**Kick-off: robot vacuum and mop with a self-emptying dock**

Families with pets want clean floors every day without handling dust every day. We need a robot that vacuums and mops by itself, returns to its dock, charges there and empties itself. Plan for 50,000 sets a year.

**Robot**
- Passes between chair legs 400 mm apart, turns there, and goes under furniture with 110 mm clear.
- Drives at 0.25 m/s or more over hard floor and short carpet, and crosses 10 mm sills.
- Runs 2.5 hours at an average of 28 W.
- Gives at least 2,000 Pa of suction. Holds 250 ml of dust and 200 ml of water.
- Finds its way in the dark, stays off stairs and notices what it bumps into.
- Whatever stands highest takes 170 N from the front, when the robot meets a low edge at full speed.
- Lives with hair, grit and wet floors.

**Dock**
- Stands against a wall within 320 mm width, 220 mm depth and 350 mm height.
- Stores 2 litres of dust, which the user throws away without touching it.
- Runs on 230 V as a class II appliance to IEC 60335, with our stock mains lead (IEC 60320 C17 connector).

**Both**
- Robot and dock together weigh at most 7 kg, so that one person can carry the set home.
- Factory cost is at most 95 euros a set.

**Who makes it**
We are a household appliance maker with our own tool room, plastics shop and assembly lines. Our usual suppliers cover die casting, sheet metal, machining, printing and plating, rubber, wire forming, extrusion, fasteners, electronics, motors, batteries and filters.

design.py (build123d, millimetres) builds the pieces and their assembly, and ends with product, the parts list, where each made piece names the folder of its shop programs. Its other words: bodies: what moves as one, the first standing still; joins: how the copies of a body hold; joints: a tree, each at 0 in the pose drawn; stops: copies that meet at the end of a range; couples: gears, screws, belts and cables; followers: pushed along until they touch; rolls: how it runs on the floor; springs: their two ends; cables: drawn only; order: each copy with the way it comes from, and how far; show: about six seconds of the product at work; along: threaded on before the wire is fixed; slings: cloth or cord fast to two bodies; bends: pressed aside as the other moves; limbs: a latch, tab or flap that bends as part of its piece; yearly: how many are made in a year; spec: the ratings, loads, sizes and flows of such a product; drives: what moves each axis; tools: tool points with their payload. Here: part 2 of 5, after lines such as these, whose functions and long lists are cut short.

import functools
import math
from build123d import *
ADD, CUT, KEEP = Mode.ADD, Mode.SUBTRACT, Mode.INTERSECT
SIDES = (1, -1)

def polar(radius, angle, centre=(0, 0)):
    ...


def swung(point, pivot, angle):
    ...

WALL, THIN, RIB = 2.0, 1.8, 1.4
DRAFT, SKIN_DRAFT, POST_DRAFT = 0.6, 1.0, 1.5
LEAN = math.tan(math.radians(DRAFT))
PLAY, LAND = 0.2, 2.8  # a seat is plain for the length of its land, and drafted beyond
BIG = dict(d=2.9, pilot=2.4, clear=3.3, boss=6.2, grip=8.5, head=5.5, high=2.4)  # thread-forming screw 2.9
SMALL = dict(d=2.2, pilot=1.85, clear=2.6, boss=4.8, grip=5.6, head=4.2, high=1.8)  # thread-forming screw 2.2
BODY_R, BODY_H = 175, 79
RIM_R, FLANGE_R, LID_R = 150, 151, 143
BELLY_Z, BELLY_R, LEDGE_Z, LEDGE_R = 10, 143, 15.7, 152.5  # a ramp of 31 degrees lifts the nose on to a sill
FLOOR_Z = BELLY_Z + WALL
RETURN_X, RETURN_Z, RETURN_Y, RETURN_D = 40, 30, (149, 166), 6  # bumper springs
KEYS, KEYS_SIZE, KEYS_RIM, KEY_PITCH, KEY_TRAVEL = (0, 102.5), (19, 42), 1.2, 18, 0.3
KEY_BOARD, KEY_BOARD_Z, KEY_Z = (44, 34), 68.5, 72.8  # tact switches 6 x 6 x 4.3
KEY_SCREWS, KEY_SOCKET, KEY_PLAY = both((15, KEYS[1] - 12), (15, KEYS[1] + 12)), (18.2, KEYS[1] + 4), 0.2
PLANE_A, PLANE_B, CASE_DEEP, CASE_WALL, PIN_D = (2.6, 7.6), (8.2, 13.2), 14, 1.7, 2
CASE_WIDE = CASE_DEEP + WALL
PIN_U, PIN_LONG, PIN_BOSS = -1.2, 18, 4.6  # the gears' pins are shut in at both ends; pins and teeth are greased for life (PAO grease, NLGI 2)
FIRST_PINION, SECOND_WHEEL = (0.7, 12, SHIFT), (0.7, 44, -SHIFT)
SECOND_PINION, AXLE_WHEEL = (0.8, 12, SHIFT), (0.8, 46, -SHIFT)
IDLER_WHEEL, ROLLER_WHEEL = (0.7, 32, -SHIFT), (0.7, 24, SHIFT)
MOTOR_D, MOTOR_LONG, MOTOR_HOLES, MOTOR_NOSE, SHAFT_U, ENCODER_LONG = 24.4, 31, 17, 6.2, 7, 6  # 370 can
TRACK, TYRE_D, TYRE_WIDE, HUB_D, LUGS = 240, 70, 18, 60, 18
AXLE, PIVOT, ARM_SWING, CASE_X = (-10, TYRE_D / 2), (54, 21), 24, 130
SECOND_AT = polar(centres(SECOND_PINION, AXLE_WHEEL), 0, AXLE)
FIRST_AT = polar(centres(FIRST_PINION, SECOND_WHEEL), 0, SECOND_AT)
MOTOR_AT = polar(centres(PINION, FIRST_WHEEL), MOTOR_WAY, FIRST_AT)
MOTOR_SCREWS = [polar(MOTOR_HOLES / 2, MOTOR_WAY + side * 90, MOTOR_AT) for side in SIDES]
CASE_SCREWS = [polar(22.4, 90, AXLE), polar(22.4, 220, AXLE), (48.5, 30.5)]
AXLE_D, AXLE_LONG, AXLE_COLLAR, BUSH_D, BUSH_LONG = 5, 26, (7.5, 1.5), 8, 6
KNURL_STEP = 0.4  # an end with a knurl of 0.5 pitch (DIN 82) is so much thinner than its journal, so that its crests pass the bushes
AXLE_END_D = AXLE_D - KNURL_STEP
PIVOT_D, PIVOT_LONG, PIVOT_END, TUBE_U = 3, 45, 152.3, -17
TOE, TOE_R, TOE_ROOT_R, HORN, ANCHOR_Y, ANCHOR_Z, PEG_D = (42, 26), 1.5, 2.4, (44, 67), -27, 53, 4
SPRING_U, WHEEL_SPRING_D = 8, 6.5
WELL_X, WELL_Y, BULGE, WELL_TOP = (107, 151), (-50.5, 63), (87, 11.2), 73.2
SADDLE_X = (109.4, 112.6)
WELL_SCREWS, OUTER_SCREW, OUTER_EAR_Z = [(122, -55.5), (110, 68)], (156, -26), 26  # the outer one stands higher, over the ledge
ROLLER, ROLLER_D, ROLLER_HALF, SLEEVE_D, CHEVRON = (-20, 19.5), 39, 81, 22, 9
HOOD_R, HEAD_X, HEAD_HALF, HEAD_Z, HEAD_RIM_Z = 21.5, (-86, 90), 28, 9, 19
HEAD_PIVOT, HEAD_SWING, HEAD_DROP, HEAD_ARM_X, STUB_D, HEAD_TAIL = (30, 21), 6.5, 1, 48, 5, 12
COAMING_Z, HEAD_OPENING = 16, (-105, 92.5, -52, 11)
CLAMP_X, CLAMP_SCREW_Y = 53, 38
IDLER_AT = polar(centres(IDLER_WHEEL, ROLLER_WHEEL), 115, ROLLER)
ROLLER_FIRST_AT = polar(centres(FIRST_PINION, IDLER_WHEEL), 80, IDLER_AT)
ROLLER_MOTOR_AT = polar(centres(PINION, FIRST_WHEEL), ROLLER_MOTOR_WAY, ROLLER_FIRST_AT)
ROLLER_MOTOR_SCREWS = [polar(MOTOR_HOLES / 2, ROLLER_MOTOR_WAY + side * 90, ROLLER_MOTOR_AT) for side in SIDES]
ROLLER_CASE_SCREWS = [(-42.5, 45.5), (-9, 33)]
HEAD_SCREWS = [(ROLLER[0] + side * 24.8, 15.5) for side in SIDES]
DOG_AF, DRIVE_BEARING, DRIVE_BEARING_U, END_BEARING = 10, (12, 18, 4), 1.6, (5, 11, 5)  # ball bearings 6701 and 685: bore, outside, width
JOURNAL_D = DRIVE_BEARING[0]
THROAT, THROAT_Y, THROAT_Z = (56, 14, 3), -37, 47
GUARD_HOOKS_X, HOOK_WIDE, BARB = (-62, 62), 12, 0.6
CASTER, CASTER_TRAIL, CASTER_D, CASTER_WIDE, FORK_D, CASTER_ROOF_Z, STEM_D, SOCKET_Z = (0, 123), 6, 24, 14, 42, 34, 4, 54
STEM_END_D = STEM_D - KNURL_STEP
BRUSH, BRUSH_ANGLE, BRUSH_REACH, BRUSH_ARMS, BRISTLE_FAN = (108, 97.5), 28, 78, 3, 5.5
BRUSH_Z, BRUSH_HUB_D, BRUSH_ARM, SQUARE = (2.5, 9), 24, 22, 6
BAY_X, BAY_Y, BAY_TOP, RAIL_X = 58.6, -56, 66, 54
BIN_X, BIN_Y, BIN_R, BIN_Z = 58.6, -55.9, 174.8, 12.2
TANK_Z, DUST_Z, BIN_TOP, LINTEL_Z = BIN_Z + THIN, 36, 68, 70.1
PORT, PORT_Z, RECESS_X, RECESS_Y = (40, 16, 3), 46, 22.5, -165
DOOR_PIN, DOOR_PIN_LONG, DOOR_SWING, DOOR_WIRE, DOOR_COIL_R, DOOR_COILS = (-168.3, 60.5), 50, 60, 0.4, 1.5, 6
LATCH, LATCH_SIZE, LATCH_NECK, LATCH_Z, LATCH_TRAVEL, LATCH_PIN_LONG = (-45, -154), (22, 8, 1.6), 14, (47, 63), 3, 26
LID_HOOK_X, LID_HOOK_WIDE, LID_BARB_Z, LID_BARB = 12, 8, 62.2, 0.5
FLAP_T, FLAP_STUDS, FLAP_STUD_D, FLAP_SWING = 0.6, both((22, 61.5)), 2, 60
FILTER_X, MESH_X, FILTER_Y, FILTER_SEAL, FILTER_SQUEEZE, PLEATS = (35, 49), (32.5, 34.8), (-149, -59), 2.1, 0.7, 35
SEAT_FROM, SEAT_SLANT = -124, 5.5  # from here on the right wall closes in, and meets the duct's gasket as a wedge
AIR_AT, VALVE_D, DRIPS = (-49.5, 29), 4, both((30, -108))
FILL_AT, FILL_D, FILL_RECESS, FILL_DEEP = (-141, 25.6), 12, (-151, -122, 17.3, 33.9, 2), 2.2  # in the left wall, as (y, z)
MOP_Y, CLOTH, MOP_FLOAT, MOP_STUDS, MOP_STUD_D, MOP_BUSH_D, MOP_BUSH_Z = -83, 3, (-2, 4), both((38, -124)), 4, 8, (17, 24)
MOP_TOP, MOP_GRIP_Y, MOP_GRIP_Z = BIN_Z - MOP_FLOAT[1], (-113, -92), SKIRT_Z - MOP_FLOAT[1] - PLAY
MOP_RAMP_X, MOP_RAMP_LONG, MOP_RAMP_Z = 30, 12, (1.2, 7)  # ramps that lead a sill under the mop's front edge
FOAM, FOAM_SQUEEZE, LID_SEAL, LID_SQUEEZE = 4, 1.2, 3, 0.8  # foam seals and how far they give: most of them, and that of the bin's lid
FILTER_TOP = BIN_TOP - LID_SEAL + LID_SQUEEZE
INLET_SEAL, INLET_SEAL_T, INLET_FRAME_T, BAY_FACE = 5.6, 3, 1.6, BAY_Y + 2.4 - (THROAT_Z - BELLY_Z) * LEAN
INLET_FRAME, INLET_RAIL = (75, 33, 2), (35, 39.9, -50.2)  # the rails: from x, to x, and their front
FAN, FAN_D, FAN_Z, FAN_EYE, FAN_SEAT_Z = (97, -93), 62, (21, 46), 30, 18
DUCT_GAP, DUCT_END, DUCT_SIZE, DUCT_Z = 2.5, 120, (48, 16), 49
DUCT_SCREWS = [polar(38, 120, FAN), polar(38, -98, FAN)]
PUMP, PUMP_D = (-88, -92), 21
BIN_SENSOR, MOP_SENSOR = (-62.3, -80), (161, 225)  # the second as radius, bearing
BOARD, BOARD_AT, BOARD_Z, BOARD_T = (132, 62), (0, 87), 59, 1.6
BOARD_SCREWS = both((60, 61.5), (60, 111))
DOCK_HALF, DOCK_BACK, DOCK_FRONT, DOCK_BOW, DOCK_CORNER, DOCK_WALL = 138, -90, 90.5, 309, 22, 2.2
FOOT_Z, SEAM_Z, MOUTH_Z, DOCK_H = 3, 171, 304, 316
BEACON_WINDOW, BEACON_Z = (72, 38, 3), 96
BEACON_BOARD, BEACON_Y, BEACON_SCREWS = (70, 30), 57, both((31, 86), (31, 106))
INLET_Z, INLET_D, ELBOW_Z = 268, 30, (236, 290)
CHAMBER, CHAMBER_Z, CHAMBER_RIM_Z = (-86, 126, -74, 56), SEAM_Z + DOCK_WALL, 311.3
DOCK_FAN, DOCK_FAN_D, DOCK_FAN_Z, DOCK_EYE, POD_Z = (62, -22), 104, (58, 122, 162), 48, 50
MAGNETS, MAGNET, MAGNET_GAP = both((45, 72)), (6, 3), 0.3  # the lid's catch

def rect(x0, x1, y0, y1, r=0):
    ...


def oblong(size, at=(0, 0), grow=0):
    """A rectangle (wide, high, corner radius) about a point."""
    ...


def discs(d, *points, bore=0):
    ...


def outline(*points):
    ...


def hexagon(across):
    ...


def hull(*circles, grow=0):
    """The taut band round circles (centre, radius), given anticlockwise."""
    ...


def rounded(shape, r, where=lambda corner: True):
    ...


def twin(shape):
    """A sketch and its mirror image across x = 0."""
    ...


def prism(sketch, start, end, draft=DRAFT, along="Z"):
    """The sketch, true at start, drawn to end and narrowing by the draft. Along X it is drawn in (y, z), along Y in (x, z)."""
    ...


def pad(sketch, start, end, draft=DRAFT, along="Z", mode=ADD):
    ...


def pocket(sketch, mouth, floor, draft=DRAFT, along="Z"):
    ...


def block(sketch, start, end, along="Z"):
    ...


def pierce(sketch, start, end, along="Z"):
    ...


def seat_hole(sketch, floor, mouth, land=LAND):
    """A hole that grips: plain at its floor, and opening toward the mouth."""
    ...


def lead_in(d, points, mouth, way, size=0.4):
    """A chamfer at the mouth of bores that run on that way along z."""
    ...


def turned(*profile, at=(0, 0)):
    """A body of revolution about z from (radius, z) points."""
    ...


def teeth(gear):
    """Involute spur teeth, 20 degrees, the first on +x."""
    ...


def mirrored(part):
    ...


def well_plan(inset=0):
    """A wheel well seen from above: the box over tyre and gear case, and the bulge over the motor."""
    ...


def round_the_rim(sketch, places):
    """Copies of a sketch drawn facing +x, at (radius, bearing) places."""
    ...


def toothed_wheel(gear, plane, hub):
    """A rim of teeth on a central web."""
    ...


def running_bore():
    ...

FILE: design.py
def make_second_gear():
    with BuildPart() as gear:
        toothed_wheel(SECOND_WHEEL, PLANE_B, 6)
        block(teeth(SECOND_PINION), PLANE_A[0], PLANE_B[0] + 1.5)
        running_bore()
    return gear.part


def make_axle_gear():
    with BuildPart() as gear:
        toothed_wheel(AXLE_WHEEL, PLANE_A, AXLE_D + 4.5)
        block(discs(AXLE_D + 3), PLANE_A[1], PLANE_B[0] - PLAY)
        pierce(discs(AXLE_D - 0.05), 0, CASE_DEEP)
        pierce(discs(AXLE_D + 5), PLANE_A[0], PLANE_A[0] + AXLE_COLLAR[1])
        lead_in(AXLE_D, [(0, 0)], PLANE_A[0] + AXLE_COLLAR[1], 1)
    return gear.part


def make_idler_gear():
    with BuildPart() as gear:
        toothed_wheel(IDLER_WHEEL, PLANE_B, 5)
        pad(discs(5), PLANE_B[0], PLANE_A[0])
        running_bore()
    return gear.part


DOG_U = (-4.6, -11)


def make_roller_gear():
    """Output gear, journal and the hexagon that drives the roller; this tapers, so that the roller tilts out."""
    shoulder, land = DRIVE_BEARING_U + DRIVE_BEARING[2], 2
    with BuildPart() as gear:
        block(teeth(ROLLER_WHEEL), *PLANE_B)
        pad(discs(JOURNAL_D + 2), PLANE_B[0], shoulder, 3)
        block(discs(JOURNAL_D + 0.04), shoulder, shoulder - land)
        pad(discs(JOURNAL_D + 0.04), shoulder - land, DOG_U[0], 0.8)
        pad(hexagon(DOG_AF - PLAY), *DOG_U, 4)
        pocket(discs(8.3), PLANE_B[1], PLANE_B[0] - 4)
        pocket(discs(6.4), PLANE_B[0] - 4, DOG_U[1] + WALL)
    return gear.part


BUSH_U = PLANE_A[0] - PLAY - BUSH_LONG  # the inner bush stops on a lip here


def arm_plan(grow=0):
    return hull((AXLE, 21.5), (PIVOT, 4.5), (MOTOR_AT, 13.7), grow=grow)


def arm_plate():
    return arm_plan() + discs(SMALL["boss"] + 0.4, *CASE_SCREWS[:2]) + hull((HORN, 3), (MOTOR_AT, 8))


def motor_seat(at, screws):
    pierce(discs(MOTOR_NOSE + PLAY, at) + discs(BIG["clear"], *screws), 0, WALL)


def pin_seats(points):
    block(discs(PIN_BOSS, *points), PIN_U - 1, PLANE_A[0] - PLAY)
    seat_hole(discs(PIN_D - 0.05, *points), PIN_U, PLANE_A[0])
    lead_in(PIN_D, points, PLANE_A[0] - PLAY, -1, 0.3)


def pin_caps(points):
    block(discs(PIN_BOSS, *points), PLANE_B[1] + 0.3, PIN_U + PIN_LONG + 1.1)
    pierce(discs(PIN_D + 0.1, *points), PLANE_B[1], PIN_U + PIN_LONG + PLAY)
    lead_in(PIN_D + 0.1, points, PLANE_B[1] + 0.3, 1, 0.5)


@functools.cache
def make_right_gear_case():
    with BuildPart() as case:
        block(arm_plate(), 0, WALL)
        pad(arm_plan() + discs(SMALL["boss"] + 0.4, *CASE_SCREWS[:2]), WALL, CASE_DEEP)
        pocket(arm_plan(-CASE_WALL), CASE_DEEP, WALL)
        pad(discs(SMALL["boss"] + 0.4, *CASE_SCREWS) + discs(7.6, PIVOT) + discs(PEG_D + 0.1, HORN), WALL, CASE_DEEP)
        # pivot tube with its toe, and the axle's bearing boss
        pad(discs(7.6, PIVOT) + hull((PIVOT, TOE_ROOT_R), (TOE, TOE_R + 0.05)), 0, TUBE_U)
        pad(discs(BUSH_D + 4, AXLE), 0, BUSH_U - 0.8)
        seat_hole(discs(BUSH_D - 0.08, AXLE), BUSH_U, WALL)
        lead_in(BUSH_D, [AXLE], WALL, -1)
        pierce(discs(AXLE_D + 1.2, AXLE), BUSH_U - 1, BUSH_U)
        seat_hole(discs(PIVOT_D - 0.08, PIVOT), 0, TUBE_U)
        lead_in(PIVOT_D + 0.4, [PIVOT], TUBE_U, 1, 0.3)
        pocket(discs(PIVOT_D + 0.8, PIVOT), CASE_DEEP, 0)
        pin_seats([FIRST_AT, SECOND_AT])
        motor_seat(MOTOR_AT, MOTOR_SCREWS)
        pocket(discs(SMALL["pilot"], *CASE_SCREWS), CASE_DEEP, WALL + 2)
    return case.part


def make_left_gear_case():
    return mirrored(make_right_gear_case())


@functools.cache
def make_right_gear_cover():
    with BuildPart() as cover:
        block(arm_plate(), CASE_DEEP, CASE_WIDE)
        block((arm_plan(-CASE_WALL - 0.1) - arm_plan(-CASE_WALL - 1.3)) - discs(8.6, PIVOT, *CASE_SCREWS) - discs(36, SECOND_AT), CASE_DEEP, CASE_DEEP - 1.2)
        pad(discs(BUSH_D + 4, AXLE), CASE_DEEP, PLANE_B[0])
        seat_hole(discs(BUSH_D - 0.08, AXLE), PLANE_B[0] + BUSH_LONG, PLANE_B[0])
        lead_in(BUSH_D, [AXLE], PLANE_B[0], 1)
        block(discs(7, PIVOT), CASE_WIDE, WELL_X[1] - WALL - CASE_X - 0.3)
        pocket(discs(PIVOT_D + 0.15, PIVOT) + discs(SMALL["clear"], *CASE_SCREWS), CASE_DEEP, CASE_WIDE + 4)
        pin_caps([FIRST_AT, SECOND_AT])
    return cover.part


def make_left_gear_cover():
    return mirrored(make_right_gear_cover())


WHEEL_U = TRACK / 2 - CASE_X
AXLE_U = PLANE_B[0] + BUSH_LONG - 0.4 - AXLE_LONG
HUB_END, COLLAR_U = BUSH_U - 1.3, (PLANE_A[0], PLANE_A[0] + AXLE_COLLAR[1])
KNURLS = [(AXLE_U + 0.6, HUB_END - 0.5), (COLLAR_U[1] + 0.6, PLANE_A[1])]
AXLE_PROFILE = [(0, AXLE_U), (AXLE_END_D / 2 - 0.4, AXLE_U), (AXLE_END_D / 2, AXLE_U + 0.4), (AXLE_END_D / 2, HUB_END), (AXLE_D / 2, HUB_END + KNURL_STEP),
                (AXLE_D / 2, COLLAR_U[0]), (AXLE_COLLAR[0] / 2, COLLAR_U[0]), (AXLE_COLLAR[0] / 2, COLLAR_U[1]), (AXLE_D / 2, COLLAR_U[1]),
                (AXLE_D / 2, AXLE_U + AXLE_LONG - 0.4), (AXLE_D / 2 - 0.4, AXLE_U + AXLE_LONG), (0, AXLE_U + AXLE_LONG)]


def make_axle():
    """The gear is pressed up to its collar, and its end bottoms in the hub."""
    with BuildPart() as axle:
        add(turned(*AXLE_PROFILE))
    return axle.part


def make_wheel_hub():
    inner, outer = WHEEL_U - TYRE_WIDE / 2, WHEEL_U + TYRE_WIDE / 2
    with BuildPart() as hub:
        pad(discs(HUB_D), outer, inner)
        pocket(discs(HUB_D - 2 * WALL), outer, inner + WALL)
        pad(discs(AXLE_D + 5), inner + WALL, HUB_END)
        pad(round_the_rim(rect(4, HUB_D / 2 - 1.5, -RIB / 2, RIB / 2), [(0, a) for a in range(0, 360, 45)]), inner + WALL, WHEEL_U + 3)
        pierce(discs(AXLE_END_D - 0.08), AXLE_U, HUB_END)
        lead_in(AXLE_END_D, [(0, 0)], HUB_END, -1)
        pocket(discs(AXLE_D + 1), inner, AXLE_U - THIN)
    return hub.part


def make_tyre():
    """Two staggered rows of lugs."""
    with BuildPart() as tyre:
        for side in SIDES:
            edge = WHEEL_U + side * TYRE_WIDE / 2
            grooves = round_the_rim(oblong((6, 4)), [(TYRE_D / 2 + 1, (k + side / 4) * 360 / LUGS) for k in range(LUGS)])
            pad(discs(TYRE_D) - grooves, WHEEL_U, edge, SKIN_DRAFT)
        pocket(discs(HUB_D), WHEEL_U + TYRE_WIDE / 2, WHEEL_U - TYRE_WIDE / 2)
    return tyre.part


def outer_ear():
    return hull((OUTER_SCREW, 4), ((WELL_X[1] - 4, OUTER_SCREW[1]), 5))


@functools.cache
def make_right_wheel_cover():
    def dome(inset):
        return turned((0, 0), (170, 0), (170, WELL_TOP - 5.7 - inset), (RIM_R - 1, WELL_TOP - inset), (0, WELL_TOP - inset))

    spring_x, stop_z = CASE_X + SPRING_U, CASE_SCREWS[0][1] + SMALL["boss"] / 2 + 0.2
    with BuildPart() as cover:
        pad(well_plan(), PIVOT[1], WELL_TOP + 1)
        block(hull((WELL_SCREWS[0], 4), ((WELL_SCREWS[0][0], WELL_Y[0] + 4), 5)) + hull((WELL_SCREWS[1], 4), ((WELL_SCREWS[1][0], WELL_Y[1] - 4), 5)), PIVOT[1], PIVOT[1] + WALL)
        block(outer_ear(), OUTER_EAR_Z, OUTER_EAR_Z + WALL)
        pad(outer_ear() & rect(0, WELL_X[1] + 0.4, -100, 100), OUTER_EAR_Z, PIVOT[1])
        pad(rect(WELL_X[1] - 1, PIVOT_END, PIVOT[0] - 2.8, PIVOT[0] + 2.8), PIVOT[1], PIVOT[1] + 6)
        add(dome(0), mode=KEEP)
        add(prism(well_plan(WALL), PIVOT[1], WELL_TOP) & dome(THIN), mode=CUT)
        # pivot saddle, the arm's upper stop, and the spring's peg with its stay and window
        pad(rect(SADDLE_X[0], SADDLE_X[1] + 0.2, PIVOT[0] - 4.4, WELL_Y[1] - 1), WELL_TOP - 1, PIVOT[1])
        pad(rect(CASE_X + CASE_DEEP - 1.5, WELL_X[1] - 1.2, AXLE[0] - 1.3, AXLE[0] + 1.3), WELL_TOP - 1, stop_z)
        pad(discs(PEG_D + 0.1, (spring_x, ANCHOR_Y)), WELL_TOP - 1, ANCHOR_Z)
        pad(rect(spring_x - RIB / 2, spring_x + RIB / 2, WELL_Y[0] + 1.2, ANCHOR_Y), WELL_TOP - 1, HORN[1] + 1)
        pierce(rect(spring_x - 4, spring_x + 4, ANCHOR_Y + PEG_D / 2 + 0.1, HORN[0] + 3.5), WELL_TOP - 3, WELL_TOP)
        pocket(rect(BULGE[0] - 2, BULGE[0] + 4, 20, 44), PIVOT[1], 56)
        pierce(discs(PIVOT_D + PLAY, PIVOT), SADDLE_X[0] - 1, PIVOT_END + 1, "X")
        pierce(discs(BIG["clear"], *WELL_SCREWS, OUTER_SCREW), PIVOT[1], OUTER_EAR_Z + WALL)
    return cover.part


def make_left_wheel_cover():
    return mirrored(make_right_wheel_cover())


SPRINGS = {  # wire, outer diameter, active coils, free length, fitted length, ends
    "wheel": (0.7, WHEEL_SPRING_D, 45, 41, HORN[0] - ANCHOR_Y - PEG_D, "hooks"),  # wound without initial tension; fitted between its pegs, and its hooks reach on round them
    "bumper": (0.5, RETURN_D, 10, 21, RETURN_Y[1] - RETURN_Y[0], "closed"),
    "latch": (0.45, 4.8, 16, 30, LATCH_Z[1] - THIN - DUST_Z, "closed"),
    "mop": (0.4, 5.4, 6, 11.5, MOP_BUSH_Z[0] - MOP_TOP + PLAY, "closed"),
}


def coil(name):
    wire, outer, _, _, fitted, _ = SPRINGS[name]
    with BuildPart() as spring:
        block(discs(outer, bore=outer - 2 * wire), 0, fitted)
    return spring.part


def make_wheel_spring():
    return coil("wheel")


def make_bumper_spring():
    return coil("bumper")


def make_latch_spring():
    return coil("latch")


def make_mop_spring():
    return coil("mop")


# ---------------------------------------------------------------- roller head
def roller_case_plan(grow=0):
    return hull((ROLLER, 12), (ROLLER_MOTOR_AT, 13.7), (ROLLER_FIRST_AT, 14.8), (IDLER_AT, 14.1), grow=grow)


def make_roller_gear_case():
    outside, mouth = DRIVE_BEARING[1], DRIVE_BEARING_U + DRIVE_BEARING[2]
    with BuildPart() as case:
        block(roller_case_plan() + hull(*((p, 3.8) for p in HEAD_SCREWS)) + discs(SMALL["boss"] + 0.4, *ROLLER_CASE_SCREWS), 0, WALL)
        pad(roller_case_plan(), WALL, CASE_DEEP)
        pocket(roller_case_plan(-CASE_WALL), CASE_DEEP, WALL)
        pad(discs(SMALL["boss"] + 0.4, *ROLLER_CASE_SCREWS), WALL, CASE_DEEP)
        # the bearing's seat, and a spigot that enters the carrier and keeps hair from the seal
        pad(discs(outside + 4, ROLLER), WALL, mouth)
        block(discs(JOURNAL_D + 2.7, ROLLER), 0, PIN_U - 1)
        seat_hole(discs(outside - 0.06, ROLLER), DRIVE_BEARING_U, mouth)
        lead_in(outside, [ROLLER], mouth, -1)
        pierce(discs(outside - 2.4, ROLLER), DRIVE_BEARING_U - 0.4, DRIVE_BEARING_U)
        pocket(discs(JOURNAL_D + 0.6, ROLLER), DRIVE_BEARING_U, PIN_U - 1)
        pierce(discs(BIG["clear"], *HEAD_SCREWS), 0, WALL)
        pin_seats([ROLLER_FIRST_AT, IDLER_AT])
        motor_seat(ROLLER_MOTOR_AT, ROLLER_MOTOR_SCREWS)
        pocket(discs(SMALL["pilot"], *ROLLER_CASE_SCREWS), CASE_DEEP, WALL + 2)
        mirror(about=Plane.YZ, mode=Mode.REPLACE)
    return case.part


def make_roller_gear_cover():
    with BuildPart() as cover:
        block(roller_case_plan() + discs(SMALL["boss"] + 0.4, *ROLLER_CASE_SCREWS), CASE_DEEP, CASE_WIDE)
        block(discs(12, ROLLER), CASE_DEEP, PLANE_B[1] + 0.3)
        pad(discs(8.05, ROLLER), PLANE_B[1] + 0.3, PLANE_B[0])
        pocket(discs(4.8, ROLLER), CASE_WIDE, PLANE_B[0] + THIN)
        pierce(discs(SMALL["clear"], *ROLLER_CASE_SCREWS), CASE_DEEP, CASE_WIDE)
        pin_caps([ROLLER_FIRST_AT, IDLER_AT])
        mirror(about=Plane.YZ, mode=Mode.REPLACE)
    return cover.part


def arch(r, foot, centre=ROLLER):
    """A half round on drafted legs."""
    return hull((centre, r), ((centre[0], centre[1] - 100), r + 100 * math.tan(math.radians(SKIN_DRAFT)))) & rect(-200, 200, foot, 200)


HOOD_X = (HEAD_X[0] + 0.4, ROLLER_HALF + 3)
CAP_X, CAP_HALF = (ROLLER_HALF + 0.5, HEAD_X[1] - WALL - 0.4), 9
TAIL_R = 3
TAIL_AT = swung((HEAD_PIVOT[0] + HEAD_TAIL, FLOOR_Z + TAIL_R), HEAD_PIVOT, HEAD_SWING)


def make_roller_carrier():
    y0, y1, top = ROLLER[0] - HEAD_HALF, ROLLER[0] + HEAD_HALF, THROAT_Z + THROAT[1] / 2

    def between(x0, x1):
        return prism(rect(x0, x1, -100, 100), HEAD_Z, 70)

    def chimney(grow):
        side = outline((THROAT_Y + WALL - grow, HEAD_Z), (ROLLER[0] + 3, HEAD_Z), (ROLLER[0] + 3, 39 + 2.2 * grow), (THROAT_Y + 8 + grow / 2, top + 1.5 + grow), (THROAT_Y + WALL + 0.5 - grow, top + 1.5 + grow))
        return prism(side, -50, 50, 0, "X") & between(-THROAT[0] / 2 - 2 - grow, THROAT[0] / 2 + 2 + grow)

    with BuildPart() as carrier:
        # tray with its rim, hood, chimney and the pocket of the bearing cap
        pad(rect(HOOD_X[0], HEAD_X[1], y0, y1), HEAD_Z, HEAD_RIM_Z)
        pocket(rect(HOOD_X[0] + 11, HEAD_X[1] - THIN, y0 + 1.6, y1 - 1.6), HEAD_RIM_Z, HEAD_Z + WALL)
        add(prism(arch(HOOD_R + WALL, HEAD_Z), HOOD_X[0], HOOD_X[1], 0, "X") & between(*HOOD_X))
        add(prism(arch(CAP_HALF + WALL + 0.15, HEAD_Z), ROLLER_HALF, HEAD_X[1], 0, "X") & between(0, HEAD_X[1]))
        add(chimney(WALL))
        # arms with their stubs and tails
        for side in SIDES:
            arm = hull((HEAD_PIVOT, 5), (TAIL_AT, TAIL_R)) + outline((y1 - 5, HEAD_Z + 1), (y1 - 0.5, HEAD_Z + 1), swung((y1 - 0.5, COAMING_Z), HEAD_PIVOT, -HEAD_DROP), (HEAD_PIVOT[0], COAMING_Z), (HEAD_PIVOT[0], HEAD_PIVOT[1] + 5), (y1 - 9, 32))
            add(prism(arm, side * (HEAD_ARM_X - 3), side * (HEAD_ARM_X + 3), 0, "X") & prism(oblong((3.2, 200), (side * HEAD_ARM_X, 0)), HEAD_Z, 40))
            block(discs(STUB_D, HEAD_PIVOT), side * HEAD_ARM_X, side * (HEAD_ARM_X + 5), "X")
        add(prism(arch(HOOD_R, HEAD_Z), HOOD_X[0], HOOD_X[1], 0, "X") & between(HOOD_X[0] + WALL, HOOD_X[1] - WALL), mode=CUT)
        add(prism(arch(CAP_HALF + 0.15, HEAD_Z), 0, HEAD_X[1], 0, "X") & between(0, HEAD_X[1] - WALL), mode=CUT)
        add(chimney(0), mode=CUT)
        pierce(arch(JOURNAL_D / 2 + 1.5, HEAD_Z), HEAD_X[0], 0, "X")
        pierce(oblong(THROAT, (0, THROAT_Z)), THROAT_Y - 1, THROAT_Y + 4, "Y")
        pierce(discs(PIN_BOSS + PLAY, IDLER_AT), HEAD_X[0], HOOD_X[0] + WALL + 0.4, "X")  # a boss of the gear case clocks it here
        block(discs(5.6, *HEAD_SCREWS), HEAD_X[0] + 1, HEAD_X[0], "X")
        pocket(discs(BIG["pilot"], *HEAD_SCREWS), HEAD_X[0], HEAD_X[0] + BIG["grip"], along="X")
    return carrier.part


def make_roller_guard():
    y0, y1, under, arm = ROLLER[0] - HEAD_HALF, ROLLER[0] + HEAD_HALF, HEAD_Z - THIN, 1.2
    with BuildPart() as guard:
        block(rect(HOOD_X[0] + 0.5, HEAD_X[1], y0 - arm - PLAY, y1 + arm + PLAY, 2), under, HEAD_Z)
        pierce(rect(-ROLLER_HALF + 1, ROLLER_HALF - 1, ROLLER[0] - 18, ROLLER[0] + 18, 3) + twin(rect(INLET_RAIL[0] - 1, INLET_RAIL[1] + 1, y0 - 3, y0)), under, HEAD_Z)
        for side in SIDES:  # ribs that set it in the hood's mouth
            block(rect(HOOD_X[0] + WALL + PLAY, HOOD_X[1] - WALL - PLAY, ROLLER[0] + side * (HOOD_R - 0.2), ROLLER[0] + side * (HOOD_R - 0.2 - RIB)), HEAD_Z, HEAD_Z + RIB)
        for x in GUARD_HOOKS_X:  # snap hooks over the carrier's rim, each above a window; their 45 degree ramps let go at a pull
            for edge, way in ((y0, 1), (y1, -1)):
                hook = [(-arm - PLAY, HEAD_Z), (-PLAY - 0.1, HEAD_Z), (-PLAY + 0.05, HEAD_RIM_Z - 0.2), (BARB + 0.1, HEAD_RIM_Z + 0.65), (BARB + 0.1, HEAD_RIM_Z + 1), (-0.5, HEAD_RIM_Z + 3.4), (-arm, HEAD_RIM_Z + 3.4)]
                add(prism(outline(*((edge + way * dy, z) for dy, z in hook)), x - HOOK_WIDE, x + HOOK_WIDE, 0, "X") & prism(oblong((HOOK_WIDE, 200), (x, 0)), HEAD_Z, 30))
                pierce(rect(x - HOOK_WIDE / 2 - 0.5, x + HOOK_WIDE / 2 + 0.5, edge - way * (PLAY + 0.1), edge + way * 1.6), under, HEAD_Z)
    return guard.part


LIP_HALF = ROLLER_HALF - 3
LIP_SECTION = [(ROLLER[0] - back, HEAD_Z - THIN - down) for back, down in ((25, 0), (18, 0), (14, 6.2), (15.2, 6.2), (19.4, 1.4), (25, 1.4))]


def make_guard_lip():
    """A rubber blade behind the mouth, which turns the dirt up into the roller."""
    with BuildPart() as lip:
        block(outline(*LIP_SECTION), -LIP_HALF, LIP_HALF, "X")
    return lip.part


def make_roller_core():
    """Along z, about its middle: a hexagon socket at the driven end, a ball bearing's seat at the other."""
    with BuildPart() as core:
        for side in SIDES:
            pad(hexagon(DOG_AF + 6), 0, side * ROLLER_HALF)
        pocket(hexagon(DOG_AF), ROLLER_HALF, 1)
        pocket(discs(END_BEARING[1] - 1), -ROLLER_HALF, -1)
        seat_hole(discs(END_BEARING[1] - 0.06), END_BEARING[2] - ROLLER_HALF, -ROLLER_HALF)
        lead_in(END_BEARING[1], [(0, 0)], -ROLLER_HALF, 1, 0.3)
    return core.part


BLADE_HALF = ROLLER_HALF - 3.5


def make_roller_blades():
    """A rubber sleeve with four blades, each a V whose ends lead, so that it sweeps hair to the middle."""
    sleeve = ROLLER_HALF - 1.2
    with BuildPart() as blades:
        vee = outline(*((CHEVRON / 2 - CHEVRON * abs(k) + t, k * BLADE_HALF) for t, ks in ((1, (-1, 0, 1)), (-1, (1, 0, -1))) for k in ks))
        for a in range(0, 360, 90):
            add(Rot(0, 0, a) * prism(vee, 6, ROLLER_D / 2, POST_DRAFT, "Y"))
        pad(discs(ROLLER_D), -ROLLER_HALF, ROLLER_HALF, 0, mode=KEEP)
        add(turned((0, -sleeve), (SLEEVE_D / 2, 0.8 - sleeve), (SLEEVE_D / 2, sleeve - 0.8), (0, sleeve)))
        for side in SIDES:
            pocket(hexagon(DOG_AF + 6), 0, side * ROLLER_HALF)
    return blades.part


def make_bearing_cap():
    """Drawn along z from its face at the roller; y is up."""
    thick, shoulder, r = CAP_X[1] - CAP_X[0], ROLLER_HALF - CAP_X[0], END_BEARING[0] / 2 + 0.02
    tip = shoulder - END_BEARING[2]
    with BuildPart() as cap:
        pad(arch(CAP_HALF, HEAD_Z - ROLLER[1] + 0.1, (0, 0)), 0, thick)
        add(turned((0, 0), (r + 0.8, 0), (r + 0.8, shoulder), (r, shoulder), (r, shoulder - LAND), (r - 0.04, tip + 0.4), (r - 0.4, tip), (0, tip)))
        pocket(arch(CAP_HALF - THIN, HEAD_Z - ROLLER[1] + THIN, (0, 0)), thick, WALL)
        pocket(discs(2), WALL, tip + RIB)
    return cap.part


def make_stub_clamp():
    reach = HEAD_PIVOT[0] - CLAMP_SCREW_Y - 5
    with BuildPart() as clamp:
        block(rect(-3.1, 3.1, reach, 4, 1.5), 0, WALL)
        pierce(discs(BIG["clear"]), 0, WALL)
    return clamp.part


BELLOWS_Y, BELLOWS_SKIN, BELLOWS_SWELL, CUFF, BEAD = (THROAT_Y + 0.4, BAY_FACE + INLET_FRAME_T), 0.6, 5, 0.8, (0.7, 1.2)  # a bead's height and width
BELLOWS_FOLDS = [(0, 0), (0, -1), (1, -1), (1, 1), (0, 1), (0, -1), (1, -1), (1, 1), (0, 1), (0, 0)]  # at even steps: root or crest, and the way its flank faces
BELLOWS_ENDS = (BELLOWS_Y[0] + WALL + BEAD[1], BAY_FACE - BEAD[1])


def bellows_body(skin):
    """The folds' inside, or with the skin their outside."""
    y0, y1 = BELLOWS_Y
    step = (y1 - y0) / (len(BELLOWS_FOLDS) - 1)
    shift = (skin - BELLOWS_SKIN / 2) * math.tan(math.atan2(BELLOWS_SWELL, -step) / 2)
    return loft([Plane.XZ.offset(flank * shift - y0 - k * step) * oblong(THROAT, (0, THROAT_Z), crest * BELLOWS_SWELL - CUFF + skin) for k, (crest, flank) in enumerate(BELLOWS_FOLDS)], ruled=True, mode=Mode.PRIVATE)


def make_bellows():
    """Two thin, deep folds let the head float. Each cuff buttons through its wall like a grommet."""
    with BuildPart() as bellows:
        add(bellows_body(BELLOWS_SKIN))
        for face, end, way in zip(BELLOWS_Y, BELLOWS_ENDS, SIDES):
            block(oblong(THROAT, (0, THROAT_Z), 1.5), face - way * CUFF, face, "Y")
            block(oblong(THROAT, (0, THROAT_Z), 0.1), face, end, "Y")
            block(oblong(THROAT, (0, THROAT_Z), BEAD[0]), end - way * BEAD[1], end, "Y")
            pierce(oblong(THROAT, (0, THROAT_Z), -CUFF), face, end, "Y")
        add(bellows_body(0), mode=CUT)
    return bellows.part


def make_inlet_frame():
    """Closes the notch in the bay's wall: the bellows is in front of it, the bin's seal behind. Its tapered edges slide down the rails; y points down."""
    half, high = INLET_FRAME[0] / 2, INLET_FRAME[1] / 2 - INLET_FRAME[2]
    with BuildPart() as frame:
        block(oblong(INLET_FRAME) - oblong(THROAT), 0, INLET_FRAME_T)
        for side in SIDES:
            block(outline((high, 0), (high, INLET_FRAME_T + 0.1), (-high, INLET_FRAME_T + 0.1 + 4 * high * LEAN), (-high, 0)), side * INLET_RAIL[0], side * half, "X")
    return frame.part


# ---------------------------------------------------------------- caster and side brushes
FORK_Z, FORK_TOP = (BELLY_Z + 0.8, CASTER_D + 3), CASTER_ROOF_Z - 0.3
CASTER_AXLE = (-CASTER_TRAIL, CASTER_D / 2)
CHEEK_X = (CASTER_WIDE / 2 + 0.3, CASTER_WIDE / 2 + 2.5)
FORK_SKID = [(18, FORK_Z[0]), (-15, FORK_Z[0]), (-10, 3.5), (0, 3.5)]


def pin_notch():
    return hull((CASTER_AXLE, 1.7), ((CASTER_AXLE[0], FORK_Z[0] - 2), 1.8))


def make_caster_fork():
    """The drum is hidden in the belly. The cheeks run down as skids, which lift the nose until the wheel takes a sill."""
    cheek = CHEEK_X[0]
    with BuildPart() as fork:
        pad(discs(FORK_D), *FORK_Z)
        fillet(fork.edges().group_by(Axis.Z)[-1], 2)
        pocket(discs(FORK_D - 2 * THIN) - twin(rect(*CHEEK_X, -30, 30)), FORK_Z[0], FORK_Z[1] - WALL)
        add(prism(outline(*FORK_SKID), -FORK_D, FORK_D, 0, "X") & prism(twin(rect(*CHEEK_X, -30, 30)), FORK_Z[0], 0))
        pad(discs(STEM_D + 4.2), FORK_Z[1], FORK_TOP)
        pierce(discs(STEM_END_D - 0.08), CASTER_ROOF_Z, STEM_Z[0])
        lead_in(STEM_END_D, [(0, 0)], FORK_TOP, -1)
        pierce(discs(PIN_D - 0.05, CASTER_AXLE), -cheek - 3, cheek + 3, "X")
        pierce(pin_notch(), cheek + 3, FORK_D, "X")
    return fork.part


def make_caster_wheel():
    half = CASTER_WIDE / 2
    with BuildPart() as wheel:
        with BuildSketch(Plane.XZ):
            with BuildLine():
                Polyline((CASTER_D / 2 - 2, half), (PIN_D / 2 + 0.13, half), (PIN_D / 2 + 0.05, 0), (PIN_D / 2 + 0.13, -half), (CASTER_D / 2 - 2, -half))
                ThreePointArc((CASTER_D / 2 - 2, -half), (CASTER_D / 2, 0), (CASTER_D / 2 - 2, half))
            make_face()
        revolve(axis=Axis.Z)
        for side in SIDES:
            pocket(discs(CASTER_D - 6.5, bore=6), side * half, side)
    return wheel.part


STEM_Z = (FORK_Z[1] - 0.6, SOCKET_Z + 0.3)  # it bottoms in the fork
STEM_PROFILE = [(0, STEM_Z[0]), (STEM_END_D / 2 - 0.3, STEM_Z[0]), (STEM_END_D / 2, STEM_Z[0] + 0.5), (STEM_END_D / 2, FORK_TOP - KNURL_STEP), (STEM_D / 2, FORK_TOP),
                (STEM_D / 2, STEM_Z[1]), (3.5, STEM_Z[1]), (3.5, STEM_Z[1] + 1.1), (3.1, STEM_Z[1] + 1.5), (0, STEM_Z[1] + 1.5)]


def make_caster_stem():
    with BuildPart() as stem:
        add(turned(*STEM_PROFILE))
    return stem.part


TUFT_Z, TUFT_D, TUFT_ROOT = 5.2, 3, 12.5
BRUSH_TURNS = [k * 360 / BRUSH_ARMS for k in range(BRUSH_ARMS)]


def tuft_sleeve(turn):
    return Rot(0, 0, turn) * prism(rect(9.5, BRUSH_ARM, -3.1, 3.1, 1), BRUSH_Z[1], BRUSH_Z[0], 4)

def make_side_brush_hub():
    """A tapered hub on a 6 mm square, with a sleeve for each tuft."""
    low, high = BRUSH_Z
    with BuildPart() as hub:
        pad(discs(BRUSH_HUB_D), high, low, 12)
        for a in BRUSH_TURNS:
            add(tuft_sleeve(a))
        pocket(discs(BRUSH_HUB_D - 4, bore=SQUARE + 5.5), high, low + WALL, 3)
        pocket(oblong((SQUARE + 0.2, SQUARE + 0.2)), high, low + 3.4)
        pierce(discs(5.6), low, low + WALL)
        pierce(discs(2.8), low, high)
        for a in BRUSH_TURNS:
            add(Rot(0, 0, a) * prism(hull(((0, TUFT_Z), TUFT_D / 2), ((0, TUFT_Z + 5), TUFT_D / 2 + 0.1)), TUFT_ROOT, BRUSH_ARM + 1, 0, "X"), mode=CUT)
    return hub.part


@functools.cache
def make_bristle_tuft():
    """Nylon filaments, fused at the root, that fan out and droop to the floor."""
    with BuildPart() as tuft:
        block(discs(TUFT_D - 0.05, (0, TUFT_Z)), TUFT_ROOT + 0.05, BRUSH_ARM + 3, "X")
        for k in range(-4, 5):
            root = Vector(BRUSH_ARM + 2, k * 0.22, TUFT_Z + (0.3 if k % 2 else -0.3))
            tip = Vector(*polar(BRUSH_REACH, k * BRISTLE_FAN / 4.4), 2.4 if k % 2 else 0.9)
            add(Solid.make_cone(0.5, 0.8, (tip - root).length, Plane(root, z_dir=tip - root)))
    return tuft.part


# ---------------------------------------------------------------- bin, tank, mop and fan duct
def bin_plan(inset=0):
    return rounded(discs(2 * (BIN_R - inset)) & rect(-BIN_X + inset, BIN_X - inset, -200, BIN_Y - inset), 4 - min(inset, 3))


def seat_x(y):
    return BIN_X - (y - SEAT_FROM) * math.tan(math.radians(SEAT_SLANT))


def beyond_seat(inset=0):
    """All that lies to the right of the slanted wall."""
    return outline((seat_x(-140) - inset, -140), (80, -140), (80, -40), (seat_x(-40) - inset, -40))


def latch_plan(grow=0):
    return oblong(LATCH_SIZE, LATCH, grow)


MID_Z = DUST_Z - THIN
OUTLET, OUTLET_AT = (DUCT_SIZE[0] - 6, DUCT_SIZE[1] - 5, 2), (FAN[1], DUCT_Z + DUCT_SIZE[1] / 2)
PLENUM_Y = FILTER_Y[::-1]
BIN_WALL, RECESS_WALL = 2.1, DOOR_PIN_LONG / 2 + 1.6
LATCH_BACK, LATCH_PIN = LATCH[1] - LATCH_SIZE[1] / 2, (LATCH[1] + PIN_D / 2 + 0.1, LATCH_Z[1] + PIN_D / 2)  # the pin backs the hook against the push of the seals
HOOK_Y, NOTCH_Y = (LATCH_BACK + PLAY, LATCH[1]), LATCH_BACK - 1.9
LID_CATCHES = [(BIN_Y - 0.3, -1), (RECESS_Y + 0.25, 1)]  # the walls that the lid's hooks grip, and the way into each


def dust_room(inset=0):
    """The inside of the bin at its rim, round the door's recess and the latch's pocket."""
    wall = BIN_WALL - 0.3 + inset
    recess = rect(-RECESS_WALL - inset, RECESS_WALL + inset, -200, RECESS_Y + BIN_WALL + inset, 3 + inset)
    latch = rect(-80, LATCH[0] + LATCH_SIZE[0] / 2 + BIN_WALL + inset, -200, LATCH[1] + LATCH_SIZE[1] / 2 + BIN_WALL + inset, 3 + inset)
    return (discs(2 * (BIN_R - wall)) & rect(-BIN_X + wall, BIN_X - wall, -200, BIN_Y - wall)) - recess - latch - beyond_seat(wall + 0.3)


def lid_notches():
    return twin(rect(LID_HOOK_X - LID_HOOK_WIDE / 2 - 0.4, LID_HOOK_X + LID_HOOK_WIDE / 2 + 0.4, LID_BARB_Z - 1.3, LID_BARB_Z + 0.55))


def make_bin():
    """Dust above, water below."""
    y0, y1 = FILL_RECESS[:2]
    with BuildPart() as tub:
        pad(bin_plan(), MID_Z, TANK_Z)
        pad(bin_plan(), MID_Z, BIN_TOP)
        pocket(beyond_seat(0.35), BIN_TOP, DUST_Z)
        pocket(bin_plan(BIN_WALL - 0.2), TANK_Z, MID_Z)
        pocket(dust_room() & bin_plan(BIN_WALL - 0.3), BIN_TOP, DUST_Z)
        # the door's recess, with slots for its pin
        pocket(rect(-RECESS_X - 0.3, RECESS_X + 0.3, -200, RECESS_Y + 0.3), BIN_TOP, DUST_Z)
        pierce(hull((DOOR_PIN, PIN_D / 2 + 0.05), ((DOOR_PIN[0], BIN_TOP + 2), PIN_D / 2 + 0.2)), -DOOR_PIN_LONG / 2 - PLAY, DOOR_PIN_LONG / 2 + PLAY, "X")
        # the latch's pocket with its spring peg and cross pin, and the notch for a fingertip
        pocket(latch_plan(0.35), BIN_TOP, LATCH_Z[0] - LATCH_TRAVEL)
        pocket(oblong((LATCH_SIZE[0] - 3, LATCH_SIZE[1] - 0.4, 1), LATCH), LATCH_Z[0] - LATCH_TRAVEL, DUST_Z)
        pocket(oblong((LATCH_NECK + 1, 6), (LATCH[0], LATCH_BACK)), BIN_TOP, LATCH_Z[0] - LATCH_TRAVEL)
        pocket(rect(LATCH[0] - LATCH_SIZE[0] / 2 - 0.4, LATCH[0] + LATCH_SIZE[0] / 2 + 0.4, -200, NOTCH_Y), BIN_TOP, DUST_Z)
        pad(discs(3.5, LATCH), DUST_Z, DUST_Z + 18)
        pierce(discs(PIN_D - 0.05, LATCH_PIN), -BIN_X, LATCH[0] + LATCH_SIZE[0] / 2 + 3, "X")
        # filter slots
        for y, way in zip(PLENUM_Y, SIDES):
            slot = rect(MESH_X[0] - 1.7, BIN_X - 1, y, y + way * 1.7) + rect(MESH_X[0] - 1.7, MESH_X[0] - 0.1, y + way, y - way * 3) + rect(FILTER_X[1] + 0.1, FILTER_X[1] + 1.9, y + way, y - way * 3)
            pad(slot - beyond_seat(0.8), DUST_Z, FILTER_TOP)
        # the filler, sunk in the left wall
        pad(rect(1 - BIN_X, FILL_DEEP + WALL - BIN_X, y0 - THIN, y1 + THIN), MID_Z, TANK_Z + 1.7)
        pierce(rect(*FILL_RECESS), -BIN_X, FILL_DEEP - BIN_X, "X")
        pierce(discs(FILL_D, FILL_AT), -BIN_X, 5 - BIN_X, "X")
        # inlet with the flap's holes, air valve, emptying port, clean-air outlet, and the notches of the lid's hooks
        pierce(oblong(THROAT, (0, THROAT_Z)) + discs(VALVE_D, AIR_AT) + discs(FLAP_STUD_D, *FLAP_STUDS), BIN_Y + 1, BIN_Y - 3, "Y")
        pierce(oblong(PORT, (0, PORT_Z)), RECESS_Y - 1, RECESS_Y + 3, "Y")
        pierce(oblong(OUTLET, OUTLET_AT), BIN_X + 1, FILTER_X[1] + 2, "X")
        for face, way in LID_CATCHES:
            pierce(lid_notches(), face - way, face + way * (LID_BARB + 0.1), "Y")
    return tub.part


FLAP_Y, FLAP_HALF = BIN_Y - BIN_WALL + 0.25, THROAT[0] / 2 + 2.2
FLAP_Z, FLAP_ROOT_Z = (DUST_Z + 1.5, FLAP_STUDS[0][1] + 2.5), FLAP_STUDS[0][1] - 3


def make_inlet_flap():
    """It hangs inside the inlet on two barbed studs, opens to the suction, and keeps the dirt in when the bin is tipped."""
    r, wall = FLAP_STUD_D / 2 + 0.05, BIN_WALL - 0.5
    with BuildPart() as flap:
        block(rect(-FLAP_HALF, FLAP_HALF, *FLAP_Z, 2), FLAP_Y, FLAP_Y - FLAP_T, "Y")
        for x, z in FLAP_STUDS:
            add(Pos(x, FLAP_Y, z) * Rot(-90, 0, 0) * turned((0, 0), (r, 0), (r, wall), (r + 0.6, wall + 0.1), (r - 0.3, wall + 1.3), (0, wall + 1.3)))
    return flap.part


STUD_Z = (CLOTH + 1, MOP_BUSH_Z[1] - MOP_FLOAT[0])
STUD_PROFILE = [(0, STUD_Z[0]), (MOP_STUD_D / 2 - 0.3, STUD_Z[0]), (MOP_STUD_D / 2, STUD_Z[0] + 0.5), (MOP_STUD_D / 2, STUD_Z[1]), (2.5, STUD_Z[1]), (2.5, STUD_Z[1] + 0.5), (1.8, STUD_Z[1] + 1.4), (0, STUD_Z[1] + 1.4)]


def make_tank_floor():
    """Two closed towers take the mop's springs, bushes and studs."""
    ceiling = STUD_PROFILE[-1][1] + MOP_FLOAT[1] + 0.3
    with BuildPart() as floor:
        block(bin_plan(0.2), BIN_Z, TANK_Z)
        block(bin_plan(BIN_WALL - 0.05) - bin_plan(BIN_WALL + 0.9), TANK_Z, TANK_Z + 1.5)
        pad(discs(MOP_BUSH_D + 3.8, *MOP_STUDS), TANK_Z, ceiling + 1.6)
        pocket(discs(MOP_BUSH_D + 0.4, *MOP_STUDS), BIN_Z, MOP_BUSH_Z[0] - 0.5)
        seat_hole(discs(MOP_BUSH_D - 0.4, *MOP_STUDS), MOP_BUSH_Z[1], MOP_BUSH_Z[0] - 0.5)
        pocket(discs(6.2, *MOP_STUDS), MOP_BUSH_Z[1], ceiling)
        pierce(discs(VALVE_D, *DRIPS), BIN_Z, TANK_Z)
    return floor.part


def lid_openings(inset=0):
    """The holes in the lid's gasket, over the dirt and over the clean air; between them it lies on the filter."""
    inner, strip, (front, back) = LID_SEAL - LID_SQUEEZE + inset + 0.05, FILTER_X[0] + 0.5, PLENUM_Y
    room = dust_room(inner) - rect(-BIN_X, -RECESS_WALL + 6, -200, LATCH[1] + 10 + inset)
    reach = LID_SEAL / 2 + inset + 0.05
    return (room - rect(strip - reach, BIN_X, back - reach, 0)) + (room & rect(strip + reach, BIN_X, back + reach, front - reach))


def lid_windows():
    """The barbs are moulded through these."""
    return Sketch([f for face, way in LID_CATCHES for f in twin(rect(LID_HOOK_X - LID_HOOK_WIDE / 2 - 0.3, LID_HOOK_X + LID_HOOK_WIDE / 2 + 0.3, face - way * 0.15, face + way)).faces()])


def make_bin_lid():
    """Four hooks keep it on; their 45 degree ramps let go when it is prised up."""
    hook = [(-1.35, BIN_TOP), (-0.15, BIN_TOP), (-0.05, LID_BARB_Z + 0.55), (LID_BARB, LID_BARB_Z), (LID_BARB, LID_BARB_Z - 0.3), (-0.5, LID_BARB_Z - 1.8), (-1.1, LID_BARB_Z - 1.8)]
    with BuildPart() as lid:
        block(bin_plan(0.3) - beyond_seat(0.3) + twin(oblong((LID_HOOK_WIDE + 6, 2.6, 0.8), (LID_HOOK_X, BIN_Y - 0.1))), BIN_TOP, BIN_TOP + THIN)
        block(lid_openings() - lid_openings(RIB), BIN_TOP, FILTER_TOP + 0.4)  # backs the gasket
        pad(twin(oblong((1.6, PIN_D), (RECESS_X + 1.4, DOOR_PIN[0]))), BIN_TOP, DOOR_PIN[1] + PIN_D / 2 + 0.1)  # these place the lid, over the door's pin
        for face, way in LID_CATCHES:
            add(prism(outline(*((face + way * dy, z) for dy, z in hook)), -BIN_X, BIN_X, 0, "X") & prism(twin(oblong((LID_HOOK_WIDE, 400), (LID_HOOK_X, 0))), BIN_TOP, DUST_Z))
        pierce(lid_windows() + rect(LATCH[0] - 4.6, LATCH[0] + 4.6, HOOK_Y[0] - 0.6, HOOK_Y[1] + 0.6), BIN_TOP, BIN_TOP + THIN)
    return lid.part


def make_bin_gasket():
    """Firm foam. It plugs the bin's mouth, and seals the top of the filter."""
    with BuildPart() as gasket:
        block(rounded(dust_room(-LID_SQUEEZE), 2, lambda c: c.Y > BIN_Y - 4 or math.hypot(c.X, c.Y) > BIN_R - 1) - lid_openings(), 0, LID_SEAL)
    return gasket.part


def make_bin_latch():
    """A cup on the spring, under the cross pin. A fingertip presses its pad, and draws the bin out by the pad's lip."""
    (x, _), (low, high) = LATCH, LATCH_Z
    thumb = rect(x - LATCH_SIZE[0] / 2 + PLAY, x + LATCH_SIZE[0] / 2 - PLAY, -200, NOTCH_Y - 0.6) & discs(2 * BIN_R - 1)
    hook = outline((HOOK_Y[0], high), (HOOK_Y[1], high), (HOOK_Y[1] - 0.1, LINTEL_Z - 0.4), (HOOK_Y[0] + 0.8, LINTEL_Z + 2.4), (HOOK_Y[0] + 0.1, LINTEL_Z + 2.4))
    with BuildPart() as latch:
        pad(latch_plan(), low, high)
        block(thumb + oblong((LATCH_NECK, 6), (x, LATCH_BACK - 1)), low, low + 2.4)
        pad(thumb - discs(2 * BIN_R - 4.6), low + 2.4, low + 5.4)
        add(prism(hook, -BIN_X, 0, 0, "X") & prism(oblong((8, 20), LATCH), high, BODY_H))
        pocket(latch_plan(-1.3), low, high - THIN)
    return latch.part


DOOR_Y = (RECESS_Y, RECESS_Y - 1.6)
HEEL = swung((RECESS_Y + 0.25 - 1, DOOR_PIN[1] + 1.5), DOOR_PIN, DOOR_SWING)


def make_port_door():
    half = RECESS_X - 0.2
    with BuildPart() as door:
        block(rect(-half + 0.6, half - 0.6, DUST_Z + 0.8, DOOR_PIN[1] - 3.2, 1), *DOOR_Y, "Y")
        for side in SIDES:
            knuckle = hull((DOOR_PIN, 2.6), (HEEL, 1)) + outline((DOOR_PIN[0] - 2.6, DOOR_PIN[1]), (DOOR_Y[1], DOOR_PIN[1] - 8), (DOOR_Y[1] + 0.9, DOOR_PIN[1] - 8), (DOOR_Y[1] + 0.9, DOOR_PIN[1]))
            block(knuckle, side * (half - 3), side * half, "X")
        pierce(discs(PIN_D + PLAY, DOOR_PIN), -half, half, "X")
    return door.part


DOOR_LEGS, DOOR_LEG_TILT, DOOR_PITCH = (12, 5), 20, 0.45


def make_door_spring():
    """A torsion spring about the x axis; its long leg lies on the door, its short one on the bin."""
    long = (DOOR_COILS - DOOR_LEG_TILT / 360) * DOOR_PITCH
    with BuildPart() as spring:
        block(discs(2 * DOOR_COIL_R + DOOR_WIRE, bore=2 * DOOR_COIL_R - DOOR_WIRE), -DOOR_WIRE / 2, long + DOOR_WIRE / 2, "X")
        for x, bearing, way, leg in ((0, 0, -90, DOOR_LEGS[0]), (long, -DOOR_LEG_TILT, 90 - DOOR_LEG_TILT, DOOR_LEGS[1])):
            add(Solid.make_cylinder(DOOR_WIRE / 2 - 0.01, leg, Plane((x, *polar(DOOR_COIL_R, bearing)), z_dir=(0, *polar(1, way)))))
    return spring.part


def make_fill_plug():
    """Its bead springs out inside the tank."""
    r = FILL_D / 2
    with BuildPart() as plug:
        add(turned((0, -1.8), (r + 2, -1.8), (r + 2, 0), (r + 0.25, 0), (r + 0.25, WALL), (r + 0.7, WALL + 0.4), (r + 0.7, WALL + 0.8), (r - 0.6, WALL + 2.4), (r - 2, WALL + 2.4), (r - 2, 0), (0, 0)))
        block(hull(((0, 0), 4), ((r + 7, 0), 3)), -1.8, -0.4)
    return plug.part


COUPLING_Y, COUPLING_LIP, COUPLING_T, COUPLING_NECK, SPIGOT_AT, SPIGOT_LONG, NIPPLE_D = BAY_Y + 1.65, 2.4, 1.6, 4.8, 3.8, 13, 3.4


def make_air_coupling():
    """An elbow, along z from its flange; the tapered lip presses on the bin round the tank's air valve."""
    with BuildPart() as coupling:
        add(turned((0, 0), (3.4, 0), (3.4, -COUPLING_LIP), (4, -COUPLING_LIP), (4.6, 0), (7.6, 0), (7.6, COUPLING_T), (COUPLING_NECK / 2, COUPLING_T), (COUPLING_NECK / 2, 6), (0, 6)))
        block(discs(NIPPLE_D, (0, SPIGOT_AT)), 0, -SPIGOT_LONG, "Y")
        pocket(discs(2.4), 0, SPIGOT_AT + 1.2)
        pocket(discs(1.6, (0, SPIGOT_AT)), -SPIGOT_LONG, 0, along="Y")
    return coupling.part


def mop_plan(inset=0):
    return rounded(discs(2 * (BODY_R - inset)) & rect(-200, 200, -200, MOP_Y - inset), 8 - inset)


def make_mop_holder():
    """It floats on its studs, low enough to rise under the belly; its ribs stop on the tank."""
    plate, edge, magnet = CLOTH + WALL, BELLY_Z - MOP_FLOAT[1] - PLAY, polar(*MOP_SENSOR)
    with BuildPart() as holder:
        pad(mop_plan(), edge, CLOTH, 30)
        pad(mop_plan(), edge, MOP_TOP)
        pocket(mop_plan(THIN), MOP_TOP, plate)
        pocket(discs(2 * BODY_R - 6) & rect(-200, 200, MOP_Y - 12, 0), MOP_TOP, edge)
        ramp = outline((MOP_Y + MOP_RAMP_LONG, MOP_RAMP_Z[1]), (MOP_Y + MOP_RAMP_LONG, MOP_TOP - PLAY), (MOP_Y - 1.7, edge), (MOP_Y - 1.7, MOP_RAMP_Z[0]))
        add(prism(ramp, -49, 49, 0, "X") & prism(twin(oblong((WALL, 200), (MOP_RAMP_X, -100))), MOP_TOP, 1))
        pad(twin(rect(48, 48 + RIB, -167, MOP_Y - 1)) + rect(-49, 49, -150, -150 + RIB) + rect(-49, 49, -95, -95 + RIB) + discs(MAGNET[0] + 3.2, magnet), plate, MOP_TOP)
        pad(discs(MOP_STUD_D + 4, *MOP_STUDS), plate, MOP_TOP - PLAY)
        pad(discs(2 * BODY_R - 0.6, bore=2 * BODY_R - 5.6) & rect(-200, 200, *MOP_GRIP_Y), plate, MOP_GRIP_Z)  # thumb grips
        seat_hole(discs(MOP_STUD_D - 0.08, *MOP_STUDS), STUD_Z[0], MOP_TOP)
        lead_in(MOP_STUD_D, MOP_STUDS, MOP_TOP - PLAY, -1, 0.3)
        pierce(discs(MAGNET[0] + 0.15, magnet), MOP_TOP, MOP_TOP - MAGNET[1])
        pierce(discs(10, *DRIPS), CLOTH, plate)
    return holder.part


def make_mop_stud():
    """It slides in its silicone bush; a pull draws its head through, and the mop comes off."""
    with BuildPart() as stud:
        add(turned(*STUD_PROFILE))
    return stud.part


def make_mop_cloth():
    with BuildPart() as cloth:
        block(mop_plan(2), 0, CLOTH)
    return cloth.part


def duct_channel():
    return prism(oblong((DUCT_SIZE[0] - 2 * THIN, DUCT_SIZE[1] - 2 * THIN, 1), OUTLET_AT), BIN_X - 4, DUCT_END - WALL, along="X")


def duct_mouth(deep=0):
    """All that lies before the duct's slanted end."""
    return outline((-1, -140), *((seat_x(y) + DUCT_GAP + deep, y) for y in (-140, -40)), (-1, -40))


def make_fan_duct():
    wide, high = DUCT_SIZE
    with BuildPart() as duct:
        pad(rect(0, DUCT_END, FAN[1] - wide / 2, FAN[1] + wide / 2) - duct_mouth(), DUCT_Z, DUCT_Z + high)
        for screw in DUCT_SCREWS:
            block(hull((screw, 4), ((screw[0] + 2, FAN[1] + math.copysign(wide / 2 - 5, screw[1] - FAN[1])), 8)), DUCT_Z, DUCT_Z + WALL)
        add(duct_channel(), mode=CUT)
        pierce(discs(FAN_EYE + 2, FAN) + discs(BIG["clear"], *DUCT_SCREWS), DUCT_Z, DUCT_Z + 3)
    return duct.part


# Die-cut pads and gaskets: outline, hole (wide, high, corner radius) and thickness
FLATS = {
    "inlet gasket": ((THROAT[0] + 2 * INLET_SEAL, THROAT[1] + 2 * INLET_SEAL, THROAT[2] + INLET_SEAL), (THROAT[0] + 2.4, THROAT[1] + 2.4, THROAT[2] + 1.2), INLET_SEAL_T),
    "duct gasket": ((DUCT_SIZE[0] + 6, DUCT_SIZE[1] + 6, 4), (DUCT_SIZE[0] - 6, DUCT_SIZE[1] - 6, 2), FOAM),
    "fan gasket": ((44,), (32,), 4.5),
    "elbow gasket": ((INLET_D + 11,), (INLET_D + 1,), FOAM),
    "fan mount": ((48,), (32,), 3),
    "chamber gasket": ((DOCK_EYE + 22,), (DOCK_EYE + 4,), 3),
    "motor gasket": ((DOCK_FAN_D - 4,), (DOCK_FAN_D - 19,), FOAM),
    "fan filter": ((76,), None, 6),
    "lid gasket": ((CHAMBER[1] - CHAMBER[0] + 6, CHAMBER[3] - CHAMBER[2] + 6, 19), (CHAMBER[1] - CHAMBER[0] - 10, CHAMBER[3] - CHAMBER[2] - 10, 11), FOAM),
}


def flat(name):
    outer, hole, thickness = FLATS[name]
    with BuildPart() as piece:
        block(discs(*outer) if len(outer) == 1 else oblong(outer), 0, thickness)
        if hole:
            pierce(discs(*hole) if len(hole) == 1 else oblong(hole), 0, thickness)
    return piece.part


def make_inlet_gasket():
    return flat("inlet gasket")


def make_elbow_gasket():
    return flat("elbow gasket")


def make_duct_gasket():
    return flat("duct gasket")


def make_fan_gasket():
    return flat("fan gasket")


def make_fan_mount():
    return flat("fan mount")


def make_chamber_gasket():
    return flat("chamber gasket")


def make_motor_gasket():
    return flat("motor gasket")


def make_fan_filter():
    return flat("fan filter")


def make_lid_gasket():
    return flat("lid gasket")


def make_pump_cradle():
    r = PUMP_D / 2
    with BuildPart() as cradle:
        add(turned((6, 0), (r + 2.15, 0), (r + 2.15, 18), (r - 0.3, 18), (r - 0.3, 3), (6, 3)))
    return cradle.part


# ---------------------------------------------------------------- circuit boards, bare, about their middles
BOARD_CORNER, BOARD_HOLE = 3, 2.7
BOARD_HOLES = [(x - BOARD_AT[0], y - BOARD_AT[1]) for x, y in BOARD_SCREWS]
KEY_HOLES = [(x - KEYS[0], y - KEYS[1]) for x, y in KEY_SCREWS]
BEACON_HOLES = [(x, z - BEACON_Z) for x, z in BEACON_SCREWS]


def bare_board(size, holes):
    with BuildPart() as board:
        block(oblong((*size, BOARD_CORNER)), 0, BOARD_T)
        pierce(discs(BOARD_HOLE, *holes), 0, BOARD_T)
    return board.part


def make_main_board():
    return bare_board(BOARD, BOARD_HOLES)


def make_key_board():
    return bare_board(KEY_BOARD, KEY_HOLES)


def make_beacon_board():
    return bare_board(BEACON_BOARD, BEACON_HOLES)


# ---------------------------------------------------------------- dock
def dock_plan(inset=0):
    """Flat back, bowed front; the sides close in a little toward the front."""
    half, back = DOCK_HALF - inset, DOCK_BACK + inset
    sides = outline((-half - 0.8, back), (half + 0.8, back), (half + 0.8 - LEAN * (100 - back), 100), (-half - 0.8 + LEAN * (100 - back), 100))
    return rounded(sides & discs(2 * (DOCK_BOW - inset), (0, DOCK_FRONT - DOCK_BOW)), DOCK_CORNER - inset)


def tower(inset):
    return prism(dock_plan(inset), 0, DOCK_H, 0)
